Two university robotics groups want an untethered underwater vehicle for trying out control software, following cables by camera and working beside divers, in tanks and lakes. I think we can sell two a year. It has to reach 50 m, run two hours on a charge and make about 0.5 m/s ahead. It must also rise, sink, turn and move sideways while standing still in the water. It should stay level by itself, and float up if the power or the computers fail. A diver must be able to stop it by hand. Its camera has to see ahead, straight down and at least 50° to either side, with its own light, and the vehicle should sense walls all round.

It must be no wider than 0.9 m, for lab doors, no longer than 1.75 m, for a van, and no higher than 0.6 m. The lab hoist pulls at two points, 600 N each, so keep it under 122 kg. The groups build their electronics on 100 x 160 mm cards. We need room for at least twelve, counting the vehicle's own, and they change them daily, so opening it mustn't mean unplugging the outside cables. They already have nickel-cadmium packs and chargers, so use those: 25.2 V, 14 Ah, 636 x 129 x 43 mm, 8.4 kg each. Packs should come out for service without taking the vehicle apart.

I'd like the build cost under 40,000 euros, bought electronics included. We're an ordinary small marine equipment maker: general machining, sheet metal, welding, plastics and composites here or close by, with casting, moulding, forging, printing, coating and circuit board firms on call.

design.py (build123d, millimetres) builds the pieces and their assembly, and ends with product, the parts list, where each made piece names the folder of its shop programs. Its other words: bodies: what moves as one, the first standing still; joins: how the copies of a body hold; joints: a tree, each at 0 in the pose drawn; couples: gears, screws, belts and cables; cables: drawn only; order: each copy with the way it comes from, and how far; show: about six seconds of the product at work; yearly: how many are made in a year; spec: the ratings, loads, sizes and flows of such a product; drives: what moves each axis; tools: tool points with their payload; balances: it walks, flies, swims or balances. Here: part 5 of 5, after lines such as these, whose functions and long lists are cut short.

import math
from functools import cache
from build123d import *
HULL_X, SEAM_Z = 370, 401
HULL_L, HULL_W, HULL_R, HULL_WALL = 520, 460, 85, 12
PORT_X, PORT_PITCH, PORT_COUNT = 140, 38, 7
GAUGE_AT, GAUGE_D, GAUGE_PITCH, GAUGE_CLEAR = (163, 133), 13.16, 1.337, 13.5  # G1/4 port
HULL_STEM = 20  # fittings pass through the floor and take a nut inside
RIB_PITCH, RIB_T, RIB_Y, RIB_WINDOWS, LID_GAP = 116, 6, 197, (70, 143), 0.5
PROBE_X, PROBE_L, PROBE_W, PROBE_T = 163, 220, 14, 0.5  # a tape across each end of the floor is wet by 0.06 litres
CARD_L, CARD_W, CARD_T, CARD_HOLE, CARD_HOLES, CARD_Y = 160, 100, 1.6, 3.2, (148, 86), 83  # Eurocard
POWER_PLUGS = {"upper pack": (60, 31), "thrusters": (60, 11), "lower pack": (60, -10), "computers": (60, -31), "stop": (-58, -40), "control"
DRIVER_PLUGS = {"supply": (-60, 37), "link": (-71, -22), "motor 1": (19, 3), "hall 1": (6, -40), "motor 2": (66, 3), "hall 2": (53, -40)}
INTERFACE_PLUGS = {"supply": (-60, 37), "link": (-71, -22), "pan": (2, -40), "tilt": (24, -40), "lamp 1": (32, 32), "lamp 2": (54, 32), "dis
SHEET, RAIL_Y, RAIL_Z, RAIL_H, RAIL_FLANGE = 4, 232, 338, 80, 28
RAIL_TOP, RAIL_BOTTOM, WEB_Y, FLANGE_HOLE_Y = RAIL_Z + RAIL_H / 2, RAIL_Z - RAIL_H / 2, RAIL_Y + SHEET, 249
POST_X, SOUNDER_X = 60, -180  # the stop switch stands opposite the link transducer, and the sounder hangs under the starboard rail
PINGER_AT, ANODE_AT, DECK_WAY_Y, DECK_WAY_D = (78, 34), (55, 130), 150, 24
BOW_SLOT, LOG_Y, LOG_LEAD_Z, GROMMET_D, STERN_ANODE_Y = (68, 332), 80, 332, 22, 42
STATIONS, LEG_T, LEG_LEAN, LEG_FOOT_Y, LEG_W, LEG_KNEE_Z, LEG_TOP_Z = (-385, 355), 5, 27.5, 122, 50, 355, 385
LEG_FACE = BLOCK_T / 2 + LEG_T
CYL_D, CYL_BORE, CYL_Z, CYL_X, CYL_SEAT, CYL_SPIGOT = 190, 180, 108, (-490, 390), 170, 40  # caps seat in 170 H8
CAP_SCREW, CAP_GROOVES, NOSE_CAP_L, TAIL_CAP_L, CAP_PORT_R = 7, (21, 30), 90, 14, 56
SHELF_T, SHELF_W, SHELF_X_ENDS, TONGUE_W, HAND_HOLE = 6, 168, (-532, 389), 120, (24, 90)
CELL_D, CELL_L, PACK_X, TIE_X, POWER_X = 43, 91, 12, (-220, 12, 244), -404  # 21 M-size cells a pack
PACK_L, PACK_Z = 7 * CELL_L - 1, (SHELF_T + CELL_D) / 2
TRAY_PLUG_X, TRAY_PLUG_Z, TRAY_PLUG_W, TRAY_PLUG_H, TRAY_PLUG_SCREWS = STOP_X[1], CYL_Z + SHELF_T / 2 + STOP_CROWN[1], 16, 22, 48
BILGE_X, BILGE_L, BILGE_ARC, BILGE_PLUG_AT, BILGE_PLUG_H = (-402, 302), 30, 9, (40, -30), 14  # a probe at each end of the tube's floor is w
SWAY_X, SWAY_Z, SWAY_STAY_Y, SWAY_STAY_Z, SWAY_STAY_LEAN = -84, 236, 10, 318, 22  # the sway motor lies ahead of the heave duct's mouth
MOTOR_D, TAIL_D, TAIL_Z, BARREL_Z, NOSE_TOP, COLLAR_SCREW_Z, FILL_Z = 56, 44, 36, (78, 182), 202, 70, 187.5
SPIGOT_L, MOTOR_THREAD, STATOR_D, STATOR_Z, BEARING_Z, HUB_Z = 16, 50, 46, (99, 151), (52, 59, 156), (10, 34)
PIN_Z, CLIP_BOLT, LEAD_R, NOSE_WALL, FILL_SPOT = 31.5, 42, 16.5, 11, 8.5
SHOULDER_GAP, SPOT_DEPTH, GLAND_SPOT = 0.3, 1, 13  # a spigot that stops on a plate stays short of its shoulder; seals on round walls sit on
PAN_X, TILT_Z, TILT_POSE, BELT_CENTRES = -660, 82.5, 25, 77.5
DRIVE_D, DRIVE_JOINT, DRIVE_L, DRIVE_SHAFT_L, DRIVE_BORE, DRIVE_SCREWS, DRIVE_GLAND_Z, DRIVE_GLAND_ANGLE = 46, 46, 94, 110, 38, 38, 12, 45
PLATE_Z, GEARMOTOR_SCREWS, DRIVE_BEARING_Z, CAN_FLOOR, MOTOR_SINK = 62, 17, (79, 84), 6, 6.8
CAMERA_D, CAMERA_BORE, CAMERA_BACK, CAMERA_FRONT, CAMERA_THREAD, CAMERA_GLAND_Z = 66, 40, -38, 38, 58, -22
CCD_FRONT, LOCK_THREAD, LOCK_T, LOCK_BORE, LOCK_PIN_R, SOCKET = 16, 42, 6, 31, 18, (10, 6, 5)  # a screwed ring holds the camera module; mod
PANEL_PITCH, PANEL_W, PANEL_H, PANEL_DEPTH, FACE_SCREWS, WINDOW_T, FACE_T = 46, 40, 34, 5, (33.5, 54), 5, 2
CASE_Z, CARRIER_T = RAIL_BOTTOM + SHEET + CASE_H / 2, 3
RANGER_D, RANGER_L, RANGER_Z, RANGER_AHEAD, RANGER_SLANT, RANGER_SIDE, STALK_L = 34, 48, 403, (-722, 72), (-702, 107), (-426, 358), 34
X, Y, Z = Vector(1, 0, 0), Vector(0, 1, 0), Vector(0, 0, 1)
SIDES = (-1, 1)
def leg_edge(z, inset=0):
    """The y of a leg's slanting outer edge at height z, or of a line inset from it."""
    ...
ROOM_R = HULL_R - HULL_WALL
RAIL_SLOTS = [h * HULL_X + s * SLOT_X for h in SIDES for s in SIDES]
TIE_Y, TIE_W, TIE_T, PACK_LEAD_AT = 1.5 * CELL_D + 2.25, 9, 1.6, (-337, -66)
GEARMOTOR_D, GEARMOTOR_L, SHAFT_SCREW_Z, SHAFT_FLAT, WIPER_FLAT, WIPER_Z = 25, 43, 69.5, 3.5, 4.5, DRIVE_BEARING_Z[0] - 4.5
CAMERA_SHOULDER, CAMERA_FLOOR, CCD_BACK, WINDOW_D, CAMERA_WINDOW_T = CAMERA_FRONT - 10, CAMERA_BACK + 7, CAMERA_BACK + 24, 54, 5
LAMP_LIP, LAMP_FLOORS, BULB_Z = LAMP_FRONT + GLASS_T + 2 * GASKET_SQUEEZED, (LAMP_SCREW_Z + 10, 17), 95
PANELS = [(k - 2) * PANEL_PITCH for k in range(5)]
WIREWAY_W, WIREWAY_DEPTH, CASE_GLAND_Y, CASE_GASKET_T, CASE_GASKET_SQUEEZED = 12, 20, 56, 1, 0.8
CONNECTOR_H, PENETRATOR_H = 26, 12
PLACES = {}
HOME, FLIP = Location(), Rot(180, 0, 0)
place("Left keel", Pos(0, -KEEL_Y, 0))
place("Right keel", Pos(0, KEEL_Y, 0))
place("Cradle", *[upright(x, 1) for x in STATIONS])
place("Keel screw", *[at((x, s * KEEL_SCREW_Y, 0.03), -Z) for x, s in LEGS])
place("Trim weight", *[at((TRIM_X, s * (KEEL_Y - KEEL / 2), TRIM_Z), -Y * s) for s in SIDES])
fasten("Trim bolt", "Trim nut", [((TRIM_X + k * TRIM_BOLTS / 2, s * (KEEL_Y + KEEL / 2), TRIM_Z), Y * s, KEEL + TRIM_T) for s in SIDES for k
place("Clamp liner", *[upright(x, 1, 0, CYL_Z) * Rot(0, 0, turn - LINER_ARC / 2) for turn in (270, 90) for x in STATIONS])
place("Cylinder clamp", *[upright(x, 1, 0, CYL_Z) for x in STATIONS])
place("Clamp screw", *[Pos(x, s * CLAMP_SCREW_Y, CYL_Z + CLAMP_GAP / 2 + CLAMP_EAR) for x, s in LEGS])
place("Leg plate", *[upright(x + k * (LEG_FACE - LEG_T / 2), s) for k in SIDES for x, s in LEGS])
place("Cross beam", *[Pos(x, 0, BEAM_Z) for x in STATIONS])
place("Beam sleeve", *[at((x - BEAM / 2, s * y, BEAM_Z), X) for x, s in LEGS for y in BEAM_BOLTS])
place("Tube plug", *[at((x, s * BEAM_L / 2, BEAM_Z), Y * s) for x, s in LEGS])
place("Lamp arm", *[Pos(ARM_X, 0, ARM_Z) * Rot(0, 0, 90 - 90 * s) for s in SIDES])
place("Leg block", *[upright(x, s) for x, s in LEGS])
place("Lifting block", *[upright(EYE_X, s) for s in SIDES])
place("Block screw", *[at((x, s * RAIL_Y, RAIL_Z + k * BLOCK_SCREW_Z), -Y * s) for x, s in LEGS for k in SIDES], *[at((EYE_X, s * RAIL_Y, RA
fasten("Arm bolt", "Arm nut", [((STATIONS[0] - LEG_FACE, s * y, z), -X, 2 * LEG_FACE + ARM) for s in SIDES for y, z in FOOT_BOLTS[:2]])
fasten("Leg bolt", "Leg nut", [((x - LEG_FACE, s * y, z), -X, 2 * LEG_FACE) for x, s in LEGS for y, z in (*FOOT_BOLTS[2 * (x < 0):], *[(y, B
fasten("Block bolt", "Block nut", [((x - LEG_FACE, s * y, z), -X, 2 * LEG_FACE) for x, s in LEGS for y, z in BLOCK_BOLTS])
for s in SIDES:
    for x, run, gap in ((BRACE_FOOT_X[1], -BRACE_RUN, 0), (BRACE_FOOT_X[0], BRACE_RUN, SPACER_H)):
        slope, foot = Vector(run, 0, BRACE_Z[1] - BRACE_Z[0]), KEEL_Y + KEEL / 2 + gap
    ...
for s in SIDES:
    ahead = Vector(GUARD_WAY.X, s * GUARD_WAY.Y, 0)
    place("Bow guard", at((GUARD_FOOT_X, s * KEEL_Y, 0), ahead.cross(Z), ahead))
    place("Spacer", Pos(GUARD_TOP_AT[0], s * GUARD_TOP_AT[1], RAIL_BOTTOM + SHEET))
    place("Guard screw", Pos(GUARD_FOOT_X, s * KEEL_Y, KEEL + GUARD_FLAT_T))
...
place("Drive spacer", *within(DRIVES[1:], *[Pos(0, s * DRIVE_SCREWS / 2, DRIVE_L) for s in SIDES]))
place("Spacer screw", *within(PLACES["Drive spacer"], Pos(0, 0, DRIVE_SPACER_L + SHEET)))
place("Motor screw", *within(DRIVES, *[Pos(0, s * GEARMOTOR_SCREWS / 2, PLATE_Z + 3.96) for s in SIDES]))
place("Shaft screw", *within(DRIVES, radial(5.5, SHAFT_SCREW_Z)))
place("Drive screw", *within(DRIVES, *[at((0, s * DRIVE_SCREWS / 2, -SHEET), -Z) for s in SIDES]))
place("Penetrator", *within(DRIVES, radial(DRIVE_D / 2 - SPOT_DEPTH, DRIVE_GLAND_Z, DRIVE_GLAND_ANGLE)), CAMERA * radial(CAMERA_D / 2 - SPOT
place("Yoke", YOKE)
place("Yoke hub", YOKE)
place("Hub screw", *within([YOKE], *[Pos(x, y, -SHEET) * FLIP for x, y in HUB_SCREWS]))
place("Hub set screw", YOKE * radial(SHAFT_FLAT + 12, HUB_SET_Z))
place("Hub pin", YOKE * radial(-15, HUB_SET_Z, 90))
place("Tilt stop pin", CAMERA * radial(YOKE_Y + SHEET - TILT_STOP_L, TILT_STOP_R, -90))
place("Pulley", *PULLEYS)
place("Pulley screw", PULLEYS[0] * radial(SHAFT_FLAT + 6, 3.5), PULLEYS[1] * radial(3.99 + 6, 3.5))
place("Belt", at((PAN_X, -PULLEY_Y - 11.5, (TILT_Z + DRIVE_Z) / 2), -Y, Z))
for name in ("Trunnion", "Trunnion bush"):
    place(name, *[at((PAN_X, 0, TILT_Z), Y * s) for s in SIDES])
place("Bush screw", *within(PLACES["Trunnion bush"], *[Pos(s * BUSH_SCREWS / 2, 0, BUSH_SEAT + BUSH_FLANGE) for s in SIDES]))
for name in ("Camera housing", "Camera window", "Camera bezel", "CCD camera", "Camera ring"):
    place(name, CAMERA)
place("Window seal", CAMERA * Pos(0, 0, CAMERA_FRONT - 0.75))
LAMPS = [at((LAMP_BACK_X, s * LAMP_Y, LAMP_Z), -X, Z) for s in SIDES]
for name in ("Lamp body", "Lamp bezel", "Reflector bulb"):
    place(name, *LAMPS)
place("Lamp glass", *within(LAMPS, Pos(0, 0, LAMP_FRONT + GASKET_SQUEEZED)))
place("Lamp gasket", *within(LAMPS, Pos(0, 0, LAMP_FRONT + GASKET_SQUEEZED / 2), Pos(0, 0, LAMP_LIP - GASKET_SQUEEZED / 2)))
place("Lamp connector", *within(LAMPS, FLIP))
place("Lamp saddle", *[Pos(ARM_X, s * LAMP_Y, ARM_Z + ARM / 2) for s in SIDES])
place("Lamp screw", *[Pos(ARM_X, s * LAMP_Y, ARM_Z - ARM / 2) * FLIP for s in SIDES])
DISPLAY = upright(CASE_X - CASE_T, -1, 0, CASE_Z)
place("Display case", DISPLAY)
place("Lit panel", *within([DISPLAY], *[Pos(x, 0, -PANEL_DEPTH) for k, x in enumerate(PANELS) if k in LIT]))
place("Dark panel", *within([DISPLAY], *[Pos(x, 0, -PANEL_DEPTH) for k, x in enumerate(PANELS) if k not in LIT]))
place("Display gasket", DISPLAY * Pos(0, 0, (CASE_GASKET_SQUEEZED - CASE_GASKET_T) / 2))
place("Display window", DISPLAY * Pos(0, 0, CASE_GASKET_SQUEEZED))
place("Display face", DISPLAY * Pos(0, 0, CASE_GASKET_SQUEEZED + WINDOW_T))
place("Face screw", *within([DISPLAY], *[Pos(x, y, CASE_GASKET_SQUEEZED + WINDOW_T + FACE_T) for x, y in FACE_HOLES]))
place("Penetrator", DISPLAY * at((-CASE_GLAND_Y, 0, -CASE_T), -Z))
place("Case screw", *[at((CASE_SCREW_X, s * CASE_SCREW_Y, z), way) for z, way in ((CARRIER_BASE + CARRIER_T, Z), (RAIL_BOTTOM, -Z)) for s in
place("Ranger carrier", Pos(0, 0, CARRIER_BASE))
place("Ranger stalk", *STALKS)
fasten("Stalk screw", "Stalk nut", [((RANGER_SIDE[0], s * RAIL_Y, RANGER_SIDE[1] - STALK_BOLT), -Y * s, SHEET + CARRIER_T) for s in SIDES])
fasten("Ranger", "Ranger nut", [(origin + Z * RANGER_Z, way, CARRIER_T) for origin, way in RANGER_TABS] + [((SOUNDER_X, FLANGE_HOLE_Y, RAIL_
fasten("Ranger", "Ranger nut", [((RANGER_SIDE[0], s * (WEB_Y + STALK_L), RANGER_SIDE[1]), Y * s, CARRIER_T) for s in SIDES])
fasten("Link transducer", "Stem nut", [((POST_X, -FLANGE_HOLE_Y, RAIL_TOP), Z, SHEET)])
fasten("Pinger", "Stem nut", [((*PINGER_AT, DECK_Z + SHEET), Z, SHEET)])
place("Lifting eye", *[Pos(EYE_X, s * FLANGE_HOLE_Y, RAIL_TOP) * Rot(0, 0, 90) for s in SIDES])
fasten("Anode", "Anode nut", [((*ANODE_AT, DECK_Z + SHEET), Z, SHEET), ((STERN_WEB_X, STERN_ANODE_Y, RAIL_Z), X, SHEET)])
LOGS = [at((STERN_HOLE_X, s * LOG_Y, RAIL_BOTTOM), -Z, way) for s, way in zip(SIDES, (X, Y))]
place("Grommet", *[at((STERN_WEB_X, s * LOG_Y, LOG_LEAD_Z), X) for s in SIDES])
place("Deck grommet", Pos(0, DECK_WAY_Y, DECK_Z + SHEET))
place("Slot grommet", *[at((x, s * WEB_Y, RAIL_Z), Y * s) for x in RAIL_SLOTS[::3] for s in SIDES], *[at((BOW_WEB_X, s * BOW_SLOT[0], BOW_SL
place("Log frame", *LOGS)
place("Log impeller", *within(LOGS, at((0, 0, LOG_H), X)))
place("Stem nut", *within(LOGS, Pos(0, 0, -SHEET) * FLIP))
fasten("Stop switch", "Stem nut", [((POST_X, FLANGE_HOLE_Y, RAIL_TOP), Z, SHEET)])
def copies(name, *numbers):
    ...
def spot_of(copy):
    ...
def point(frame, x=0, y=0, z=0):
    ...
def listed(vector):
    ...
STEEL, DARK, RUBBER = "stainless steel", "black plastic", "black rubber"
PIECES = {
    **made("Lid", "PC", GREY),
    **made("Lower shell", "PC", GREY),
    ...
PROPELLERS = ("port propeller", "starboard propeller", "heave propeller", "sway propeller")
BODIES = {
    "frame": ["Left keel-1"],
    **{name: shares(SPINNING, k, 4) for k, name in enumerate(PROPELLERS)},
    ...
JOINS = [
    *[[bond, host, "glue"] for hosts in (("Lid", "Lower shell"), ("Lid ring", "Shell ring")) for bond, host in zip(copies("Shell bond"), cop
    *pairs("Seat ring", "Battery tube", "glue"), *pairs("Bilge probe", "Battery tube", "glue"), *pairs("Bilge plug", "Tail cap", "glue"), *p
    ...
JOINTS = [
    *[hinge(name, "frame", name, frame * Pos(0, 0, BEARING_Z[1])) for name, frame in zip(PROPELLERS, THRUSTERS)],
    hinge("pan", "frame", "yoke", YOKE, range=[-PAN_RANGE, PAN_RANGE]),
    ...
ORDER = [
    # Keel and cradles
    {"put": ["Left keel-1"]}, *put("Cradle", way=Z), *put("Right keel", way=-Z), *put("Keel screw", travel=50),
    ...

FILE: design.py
# ---------------------------------------------------------------- cables

def cable(d, finish, *corners, bend=0, frame=HOME, body="frame"):
    """Runs straight from corner to corner; each is rounded to the radius bend, or as widely as its legs allow."""
    spots = [point(frame, *corner) for corner in corners]
    ways = [(b - a).normalized() for a, b in zip(spots, spots[1:])]
    wanted = [0, *[(bend or 4 * d) * math.tan(math.radians(a.get_angle(b)) / 2) for a, b in zip(ways, ways[1:])], 0]
    fits = [min(1, (b - a).length / max(one + other, 1e-6)) for a, b, one, other in zip(spots, spots[1:], wanted, wanted[1:])]
    cuts = [cut * min(pair) for cut, *pair in zip(wanted, [1, *fits], [*fits, 1])]
    through = []
    for a, b, way, one, other in zip(spots, spots[1:], ways, cuts, cuts[1:]):
        for end in (a + way * one, b - way * other):
            if not through or (end - Vector(through[-1][1])).length > 0.5:
                through.append([body, listed(end), listed(way)])
    return {"d": d, "finish": finish, "through": through}


def spliced(*parts):
    """One cable whose parts lie on different bodies; between them it hangs free."""
    return {**parts[0], "through": [spot for part in parts for spot in part["through"]]}


def leaving(frame, tip, run):
    """The first two corners of a cable that leaves a fitting along its axis."""
    return [tuple(point(frame, z=tip)), tuple(point(frame, z=tip + run))]


def port(row, k, under):
    """The last two corners of a cable that rises into a hull connector. Rows count from the bow, k from the middle."""
    x = HULL_X * SIDES[row // 2] + PORT_X * SIDES[row % 2]
    return [(x, k * PORT_PITCH, under), (x, k * PORT_PITCH, SEAM_Z - HULL_R - CONNECTOR_H)]


def up_leg(x, s, low, high):
    return [(x, s * leg_edge(z, -3.2), z) for z in (low, high)]


PALE, LEG_MID = "#e4e4e4 plastic", LEG_FACE - LEG_T / 2
BOW_DROP_X, HULL_DROP_X, RAIL_DROP_Y = -654, -612, 214


def bow_way(y, z, k, under):
    return [(HULL_DROP_X, y, z), (HULL_DROP_X, y, under), *port(0, k, under)]

def side_cables(k, s):
    ahead, slant = PLACES["Ranger"][2 * k:2 * k + 2]
    fore, aft, slot_z = *STATIONS, BOW_SLOT[1] - 1
    lamp = [*leaving(LAMPS[k] * FLIP, CONNECTOR_H, 24), (-252, s * 315, 70)]
    battery = leaving(CAP_FITTINGS[("computers", "thrusters")[k]], CONNECTOR_H, 30)
    over_leg = lambda x, z: [(x, s * 309, LEG_TOP_Z + 4), (x, s * 268, LEG_TOP_Z + 4), (aft + 40, s * 268, LEG_TOP_Z + 4), (aft + 62, s * 268, z), (aft + 84, s * 250, z - 12)]
    into_rail = lambda x: [(x, s * 252, RAIL_Z), (x, s * RAIL_DROP_Y, RAIL_Z), (x, s * RAIL_DROP_Y, 256), *port(3, 3 * s, 256)]
    return [
        cable(4, RUBBER, *leaving(ahead * FLIP, 16, 52), (BOW_DROP_X, s * RANGER_AHEAD[1], slot_z), *bow_way(s * RANGER_AHEAD[1], slot_z, 2 * s, 262)),
        cable(4, RUBBER, *leaving(slant * FLIP, 16, 18), (BOW_DROP_X, s * 83, RANGER_Z), (BOW_DROP_X, s * 83, slot_z), *bow_way(s * 83, slot_z, 3 * s, 254)),
        cable(4, PALE, *leaving(PLACES["Ranger"][6 + k] * FLIP, 16, 13), (-452, s * 243, 360), (-474, s * 262, 354), (RAIL_SLOTS[0], s * 256, 335), (RAIL_SLOTS[0], s * RAIL_DROP_Y, 335), (-430, s * RAIL_DROP_Y, 305),
              (-430, s * RAIL_DROP_Y, 266), (-482, s * 205, 266), (-482, s * 140, 250), *port(1, 3 * s, 250), bend=20),
        cable(5, PALE, *lamp, (-332, s * 290, 28), (fore + 25, s * 131, 10), *up_leg(fore - LEG_MID, s, 10, 268), (fore - 46, s * 272, 288), (fore - 46, s * 170, 262), (fore, s * 120, 244), *port(1, 2 * s, 244)),
        cable(5, PALE, *lamp, (-332, s * 290, 50), (-332, s * 168, 70), *up_leg(fore + LEG_MID, s, 74, 268), (fore + 48, s * 272, 288), (fore + 48, s * 170, 262), *port(1, 2 * s, 262)),
        cable(5, PALE, *battery, (440, s * 90, 40), (404, s * 136, 30), *up_leg(aft + LEG_MID, s, 40, LEG_KNEE_Z + 3), *over_leg(aft + LEG_MID, 368), *into_rail(RAIL_SLOTS[3] + 6)),
        cable(5, PALE, *battery, (440, s * 90, 30), (400, s * 131, 10), *up_leg(aft - LEG_MID, s, 10, LEG_KNEE_Z + 3), *over_leg(aft - LEG_MID, 362), *into_rail(RAIL_SLOTS[3] - 2)),
        cable(6, PALE, *leaving(PLACES["Thruster connector"][k], CONNECTOR_H, 60), (90, s * 275, 278), (200, s * 235, 272), *port(2, 3 * s, 256), bend=30),
        cable(3, RUBBER, *leaving(LOGS[k] * FLIP, 15, LOG_LEAD_Z - RAIL_BOTTOM - 15), (690, s * LOG_Y, LOG_LEAD_Z), (690, s * LOG_Y, 264), *port(3, 2 * s, 264)),
    ]


CAMERA_GLAND, CAMERA_DOWN = PLACES["Penetrator"][2], SIGHT.cross(Y)
# Cables are tied to the frame every 150, except the two bights that let the yoke pan; the ties are not drawn
WET_CABLES = [
    *[run for k, s in enumerate(SIDES) for run in side_cables(k, s)],
    cable(4, RUBBER, leaving(PLACES["Penetrator"][3], PENETRATOR_H, 0)[0], *bow_way(CASE_GLAND_Y, CASE_Z, 1, 266)),
    cable(3.5, RUBBER, *leaving(PLACES["Penetrator"][0], PENETRATOR_H, 22), (-570, -PORT_PITCH, 266), *port(0, -1, 266)),
    spliced(cable(3.5, RUBBER, *leaving(PLACES["Penetrator"][1], PENETRATOR_H, 22), (-601, 36, 140), (-606, 36, 195), body="yoke"),
            cable(3.5, RUBBER, (-604, 10, 225), (-595, -50, 230), (-550, -50, 245), (-545, 0, 248), *port(0, 0, 250))),
    spliced(cable(3.5, RUBBER, *leaving(CAMERA_GLAND, PENETRATOR_H, 10.5), tuple(point(CAMERA_GLAND, z=PENETRATOR_H + 10.5) + CAMERA_DOWN * 34), body="camera"),
            cable(3.5, RUBBER, (-676, 76, 85), (-676, 76, 112), (PAN_X, 69, 138), (PAN_X, 69, 195), body="yoke"),
            cable(3.5, RUBBER, (-645, 98, 234), (-600, 110, 238), (-585, PORT_PITCH, 236), *port(1, 1, 236))),
    cable(7, PALE, *port(1, -1, 240)[::-1], (-250, -190, 257), (-185, -190, 255), (-150, -190, 290), (-112, -190, 290), (-82, -190, 262), (-47, -190, 290), (-10, -190, 268), (140, -190, 268), *port(2, -1, 240)),
    cable(7, RUBBER, *port(1, 0, 226)[::-1], (-110, 110, 214), (110, 110, 214), *port(2, 0, 226), bend=40),
    cable(6, RUBBER, *leaving(PLACES["Thruster connector"][2], CONNECTOR_H, 22), (-14, 44, 522), (-14, 44, 460), (4, DECK_WAY_Y, 400), (4, DECK_WAY_Y, 262), *port(2, 2, 262), bend=22),
    cable(6, RUBBER, *leaving(PLACES["Thruster connector"][3], CONNECTOR_H, 30), (110, 113, SWAY_Z), *port(2, 1, SWAY_Z)),
    cable(4, RUBBER, *leaving(PLACES["Link transducer"][0] * FLIP, 15, 22), (POST_X, -274, 320), (POST_X, -274, 284), (130, -170, 248), *port(2, -2, 248)),
    cable(4, RUBBER, *leaving(PLACES["Ranger"][4] * FLIP, 16, 18), (SOUNDER_X + 34, 272, 332), (SOUNDER_X + 40, 272, 282), (SOUNDER_X + 50, 150, 270), (-5, 140, 246), (330, 130, 246), *port(3, 1, 246)),
    cable(4, RUBBER, *leaving(PLACES["Stop switch"][0] * FLIP, 15, 22), (POST_X, 274, 320), (POST_X, 274, 284), (110, 190, 236), (300, 140, 228), (470, 90, 222), *leaving(CAP_FITTINGS["stop"], CONNECTOR_H, 40)[::-1], bend=20),
    cable(4, RUBBER, *leaving(PLACES["Ranger"][5] * FLIP, 16, 44), (670, 0, 258), *port(3, 0, 258)),
    cable(4, RUBBER, *leaving(CAP_FITTINGS["control"], CONNECTOR_H, 40), *port(3, -1, 230), bend=30),
]


def inlet(row, k):
    """The first two corners of a lead inside a hull, at a connector. These leads are drawn in the hull's coordinates."""
    return [(PORT_X * SIDES[row], k * PORT_PITCH, z - HULL_R) for z in (HULL_STEM, HULL_STEM + 14)]


def plug(bay, place, level=0, high=0):
    spot = point(BAYS[bay], *place, CARD_T + high + LEVELS[level])
    return [tuple(spot), (spot.X, spot.Y, max(spot.Z + 8, -8))]


def top_plug(bay, way, level=1):
    return plug(bay, (70, 5 * way), level, 10)


def side_plug(bay, way, level=0):
    """A covered card's plug is reached from its end."""
    face, out = (point(BAYS[bay], x, 5 * way, CARD_T + 5 + LEVELS[level]) for x in (74, 83))
    return [tuple(face), tuple(out), (out.X, out.Y, 24)]


def hull_leads(hull, ends):
    """Each lead passes the bulkheads in a lane of its own through their windows."""
    leads, taken = [], {-1: 0, 1: 0}
    for start, end in ends:
        (x0, y0, z0), (x1, y1, z1), side = start[-1], end[-1], math.copysign(1, end[0][1])
        way = [(x0, y0, 36), (x1, y1, 36)]
        if abs(x0 - x1) > 45:
            row, column = divmod(taken[side], 9)
            y = 157 if y1 > 140 and x0 * x1 < 0 else side * (RIB_WINDOWS[0] + 4 * (column - 4))
            way, taken[side] = [(x, y, 34 + 4 * row) for x in (x0, x1)], taken[side] + 1
        leads.append(cable(3, "#c0392b plastic", *start, *way, *end[::-1], frame=hull))
    return leads


FAN_LEADS = [([(RIB_PITCH + 10 + 2 * s, -y, 4 * s) for y in (30, 42)], side_plug(2, s - 2)) for s in SIDES]
LEAK_LEADS = [[(s * PROBE_X, 0, z - ROOM_R) for z in (PROBE_T, 20)] for s in SIDES]
# Fore hull. Bay 0: interface board. Bay 1: attitude unit. Bay 2: converter under ranger card. Bay 3: transputer card under video card
FORE_LEADS = [
    # LOGIC, from the pale cable, to converter, interface board and attitude unit; the stop pair to the interface board's relay
    (inlet(1, -1), side_plug(2, -4)), (inlet(1, -1), side_plug(1, -2)), *[(inlet(1, -1), plug(0, INTERFACE_PLUGS[name])) for name in ("supply", "stop")],
    # From the converter: transputer card, video card, ranger card, camera and fan
    (side_plug(2, 0), side_plug(3, 0)), (side_plug(2, 1), top_plug(3, 1)), (side_plug(2, 2), top_plug(2, -4)), (inlet(1, 1), side_plug(2, 3)), *FAN_LEADS,
    # Six rangers, and the two aft ones from the dark cable
    *[(inlet(row, k), top_plug(2, way)) for way, (row, k) in enumerate(((1, -3), (1, 3), (0, -3), (0, -2), (0, 2), (0, 3), (1, 0)), -3)], (inlet(1, 1), top_plug(3, -2)),
    # The interface board's loads and its two leak probes
    *[(inlet(*spot), plug(0, INTERFACE_PLUGS[name])) for name, spot in (("pan", (0, -1)), ("tilt", (0, 0)), ("display", (0, 1)), ("lamp 1", (1, -2)), ("lamp 2", (1, 2)))], *[(lead, plug(0, INTERFACE_PLUGS["leak"])) for lead in LEAK_LEADS],
    # The transputer card's links: aft hull, interface board, attitude unit, ranger card and video card
    (inlet(1, 0), side_plug(3, -2)), (side_plug(3, 2), plug(0, INTERFACE_PLUGS["link"])), (side_plug(3, 3), side_plug(1, 0)), (side_plug(3, 4), top_plug(2, 4)), (side_plug(3, -3), top_plug(3, 3)),
]
# Aft hull. Bays 0 and 1: driver boards. Bay 2: converter, transputer card, sensor card. Bay 3: two transputer cards, modem card
AFT_LEADS = [
    # MOTORS to the driver boards, and their four thrusters
    *[(inlet(1, 3), plug(bay, DRIVER_PLUGS["supply"])) for bay in (0, 1)],
    *[(inlet(0, k), plug(bay, DRIVER_PLUGS[f"{part} {n}"])) for k, bay, n in ((-3, 0, 1), (2, 0, 2), (1, 1, 1), (3, 1, 2)) for part in ("motor", "hall")],
    # LOGIC to the converter and on to the pale cable, which also takes the stop pair from the control cable
    (inlet(1, -3), side_plug(2, -4)), (inlet(0, -1), side_plug(2, 4)), (inlet(1, -1), inlet(0, -1)),
    # From the converter: three transputer cards, sensor card, modem card and fan
    (side_plug(2, 0), side_plug(3, 0)), (side_plug(2, 1), side_plug(3, 1, 1)), (side_plug(2, 2), side_plug(2, -2, 1)), (side_plug(2, 3), top_plug(2, 4, 2)), (side_plug(2, -2), top_plug(3, -2, 2)), *FAN_LEADS,
    # Sensor card: both logs, the control cable, depth sensor and two leak probes. Modem card: link transducer
    *[(inlet(1, k), top_plug(2, k, 2)) for k in (-2, -1, 2)], ([(GAUGE_AT[0], -GAUGE_AT[1], z - HULL_R) for z in (20, 36)], top_plug(2, -4, 2)), *[(lead, top_plug(2, 1, 2)) for lead in LEAK_LEADS], (inlet(0, -2), top_plug(3, 2, 2)),
    # Stern ranger and sounder pass straight on to the dark cable
    *[(inlet(1, k), inlet(0, 0)) for k in (0, 1)],
    # Links: driver boards and sensor card, from transputer card to transputer card, modem card, and fore hull
    *[(side_plug(2, 3 + bay, 1), plug(bay, DRIVER_PLUGS["link"])) for bay in (0, 1)], (side_plug(2, -4, 1), top_plug(2, 0, 2)),
    (side_plug(2, -1, 1), side_plug(3, -1, 1)), (side_plug(3, -3, 1), side_plug(3, 3)), (side_plug(3, -4), top_plug(3, 0, 2)), (inlet(0, 0), side_plug(3, 4, 1)),
]


def power_plug(name, z):
    x, y = POWER_PLUGS[name]
    return [tuple(point(POWER, x, y, CARD_T)), (POWER_X + x, y, z)]


def tray_leads(name, d, y, z):
    """From the power board over the upper pack to the tray's socket, and from its plug to the tail cap."""
    inner, finish = leaving(CAP_FITTINGS[name] * FLIP, TAIL_CAP_L, 15), "red plastic" if d > 3 else "blue plastic"
    front, back = (TRAY_PLUG_X + s * TRAY_PLUG_W / 2 for s in SIDES)
    return [cable(d, finish, *power_plug(name, z), (-250, y, z), (front, y, z)), cable(d, finish, (back, y, z), (back + 12, y, z), *inner[::-1])]


PACK_END, BILGE_Z, BILGE_LANE = PACK_X - PACK_L / 2, CYL_Z - CYL_BORE / 2 + PROBE_T, 10
BILGE_SOCKET = PLACES["Bilge plug"][0]
# The tail cap's leads and that of the bilge probes are 300 long, and lie coiled in its hollow; the coils are not drawn
CYLINDER_LEADS = [
    cable(5, "red plastic", *power_plug("upper pack", 172), (PACK_END + 20, CELL_D, 172), (PACK_END + 20, CELL_D, CYL_Z + SHELF_T / 2 + CELL_D)),
    cable(5, "red plastic", *power_plug("lower pack", 150), (*PACK_LEAD_AT, 150), (*PACK_LEAD_AT, CYL_Z - PACK_Z), (PACK_LEAD_AT[0], 0, CYL_Z - PACK_Z), (PACK_END, 0, CYL_Z - PACK_Z)),
    *[lead for name, d, y, z in (("thrusters", 5, 16, 168), ("stop", 3, 7, 164), ("control", 3, 0, 167), ("charger", 3, -7, 164), ("computers", 5, -16, 168)) for lead in tray_leads(name, d, y, z)],
    # From probe to probe, taped along the tube's floor; between the skids' feet to the socket on the tail cap; round the tray's tongue to the control connector
    cable(1.5, "blue plastic", (BILGE_X[0], 0, BILGE_Z), (BILGE_X[0], 0, BILGE_Z + 6), (BILGE_X[0] + 25, BILGE_LANE, BILGE_Z + 1.5), (BILGE_X[1] - 25, BILGE_LANE, BILGE_Z + 1.5), (BILGE_X[1] - 6, 0, BILGE_Z + 6), (BILGE_X[1] - 6, 0, BILGE_Z)),
    cable(1.5, "blue plastic", (BILGE_X[1], 0, BILGE_Z), (BILGE_X[1], 0, 42), (355, 0, 42), *leaving(BILGE_SOCKET, BILGE_PLUG_H, 14)[::-1]),
    cable(1.5, "blue plastic", tuple(point(BILGE_SOCKET, 4, 0, 6)), tuple(point(BILGE_SOCKET, 26, 0, 6)), (384, 66, 120), (384, 38, 140), (380, 0, 150), *leaving(CAP_FITTINGS["control"] * FLIP, TAIL_CAP_L, 10)[::-1]),
]

POD_LEADS = [
    *[cable(2.5, "red plastic", (0, 0, NOSE_TOP - 14), (0, 0, 177), (s * LEAD_R, 0, 170), (s * LEAD_R, 0, STATOR_Z[1] + 2 + 2 * s), frame=frame) for frame in THRUSTERS for s in SIDES],
    *[cable(1.5, "red plastic", *corners, frame=frame * Rot(0, 0, DRIVE_GLAND_ANGLE), body=body) for frame, body in zip(DRIVES, ("frame", "yoke")) for corners in (
        [(14, 0, DRIVE_GLAND_Z), (5, 0, DRIVE_GLAND_Z), (5, 0, PLATE_Z - GEARMOTOR_L)],
        [(13.6, 0, DRIVE_GLAND_Z + 3), (13.6, 0, PLATE_Z + 6), (9.5, 0, PLATE_Z + 9.5), (9.5, 0, WIPER_Z)])],
    # A turn of slack behind the camera module lets it be plugged in outside the housing; the panels' leads have 60 to spare in the wireway, not drawn
    cable(2, "red plastic", (0, CAMERA_D / 2 - SPOT_DEPTH - 8, CAMERA_GLAND_Z), (0, 10, CAMERA_GLAND_Z), (-12, 10, -23), (-12, -12, -24), (12, -12, -26), (12, 12, -28), (0, 12, -28), (0, 0, -28), (0, 0, CCD_BACK - SOCKET[2]),
          bend=6, frame=CAMERA, body="camera"),
    *[cable(4, "white plastic", (0, 0, 14), (0, 0, BULB_Z), frame=frame) for frame in LAMPS],
    *[cable(1.5, "red plastic", *[(x, 1.5 * s, z) for x, z in ((-CASE_GLAND_Y, -WIREWAY_DEPTH), (-CASE_GLAND_Y, -15), (middle, -15), (middle, -PANEL_DEPTH - SOCKET[2]))], frame=DISPLAY) for middle in PANELS for s in SIDES],
]

# Rails. Two 25.2 V 14 Ah packs feed the power board in the cylinder; they share only their minus. Each wet cable has both poles, except the pairs of single cores on the legs.
#   MOTORS 25.2 V 8.4 A, 12.4 A peak: upper pack, 15 A fuse, main relay, then a 10 ohm precharge resistor that a second relay bridges after 0.3 s; up the starboard aft leg to both driver boards.
#   LOGIC 25.2 V 2.8 A, 7 A with both lamps: lower pack, 10 A fuse, logic relay; up the port aft leg to the aft converter card, and on by the pale cable between the hulls to the fore converter,
#   the interface board and the attitude unit. Both feeds leave the cylinder on two contacts a pole.
#   KEY 25.2 V 17 mA: lower pack, 1 A fuse, a shorting plug in the tail cap's charger socket, the logic relay's coil, a TL431. That plug is the main switch. The computers surface at 22.5 V;
#   under 21.3 V, 1 V a cell, the relay drops and stays out until the plug is pulled and put back. The MOTORS relays drop with it, and the vehicle floats up.
#   5 V 8 A and 12 V 2 A from each converter card. Fore, 2.6 A and 0.7 A: transputer, video and ranger cards, camera and fan. Aft, 5.2 A and 0.6 A: three transputer cards, sensor card, modem card and fan.
#   STOP 25.2 V 51 mA: from LOGIC, 1 A fuse, the stop switch on the starboard rail (its own cable to the tail cap), three relay coils, and the power board's watchdog. The switch,
#   or 0.5 s without the sensor card's heartbeat, drops them all. Two are the MOTORS relays; the third, reached by the control cable and the pale cable, cuts pan and tilt on the interface board.
#   CHARGE 2 x 1.4 A: the tail cap's charger socket has a line, through a diode, and a thermistor line for each pack. The vent plug is taken out for charging; in store the socket has a plain blanking plug.
# Leaks: two probes in parallel in each hull and in the cylinder. They are alarms and cut nothing: under 1 N of water sets one off, and the computers drive the vehicle up.
# Thrusters, 2.1 A rated and 3.1 A peak: one L6235PD (5.6 A peak) each; the phases and the screened Hall cores share one 6 mm cable, and each Hall line has an RC filter.
#   Port and heave on one driver board, sway and starboard on the other.
# Pan and tilt, 12 V 0.3 A: the two halves of the interface board's L293D; motor and potentiometer share one 3.5 mm cable. None of the drives has a brake.
# Lamps, 2.1 A each: one IRLZ44N each, up the fore legs. Display panels: one 2N7002 each. Fore leak probes: the interface board's controller.
# Camera: video card. Eight rangers: ranger card; the stern ranger and the sounder have a screened pair each in the dark link cable, beside the transputer links.
# Depth sensor, logs, aft leak probes, and by the control cable the heartbeat, the bilge probes and both packs' volts: sensor card. Link transducer: modem card. The pinger has its own cell.
# Each driver and interface board has an RS-485 line of its own to a transputer card; attitude unit and modem card have a serial line.
CABLES = [*WET_CABLES, *hull_leads(HULLS[0], FORE_LEADS), *hull_leads(HULLS[1], AFT_LEADS), *CYLINDER_LEADS, *POD_LEADS]

product = {
    "name": "Twin-Burger hovering underwater testbed",
    "yearly": 2,
    "pieces": PIECES,
    "bodies": BODIES,
    "joins": JOINS,
    "joints": JOINTS,
    "couples": [{"follows": "tilt shaft", "drive": "tilt", "between": ["Pulley-2", "Pulley-1"], "belt": "Belt-1"}],
    # The gearmotors are run at a fraction of their free speed
    "drives": [
        *[{"joint": name, "by": [f"Stator-{k + 1}", f"Rotor-{k + 1}"], "rated": 0.3, "peak": 0.45, "speed": 1300 * 6, "brake": False} for k, name in enumerate(PROPELLERS)],
        *[{"joint": name, "by": [f"Gearmotor-{k + 1}", f"Gearmotor shaft-{k + 1}"], "rated": 0.5, "peak": 1.0, "speed": 30, "brake": False} for k, name in enumerate(("pan", "tilt"))],
    ],
    "tools": [{"on": "Camera window-1", "at": listed(point(CAMERA, z=CAMERA_FRONT)), "payload_kg": 0}],
    # It swims. Buoyancy above weight keeps it upright, so no drive holds roll or pitch; on land it stands on its keel bars
    "balances": True,
    "cables": CABLES,
    "order": ORDER,
    "show": [
        {"move": {"heave propeller": 1080, "tilt": 55}, "seconds": 1.5},
        {"light": True, "move": {"port propeller": 1080, "starboard propeller": 1080, "surge log": 540, "pan": -50, "tilt": 15}, "seconds": 1.5},
        {"move": {"port propeller": 2160, "starboard propeller": 0, "pan": 50, "tilt": -45}, "seconds": 1.8},
        {"move": {"sway propeller": 1080, "sway log": 360, "pan": 0, "tilt": 0}, "seconds": 1.2},
    ],
    "spec": {"size": [1540, 860, 540], "grams": 111000, "volts": 24, "watts": 300, "ip": 68, "run_hours": 2,
             "loads": [{"on": eye, "newtons": 600, "way": [0, 0, 1], "at": listed(point(spot_of(eye), z=30))} for eye in copies("Lifting eye")]},
}
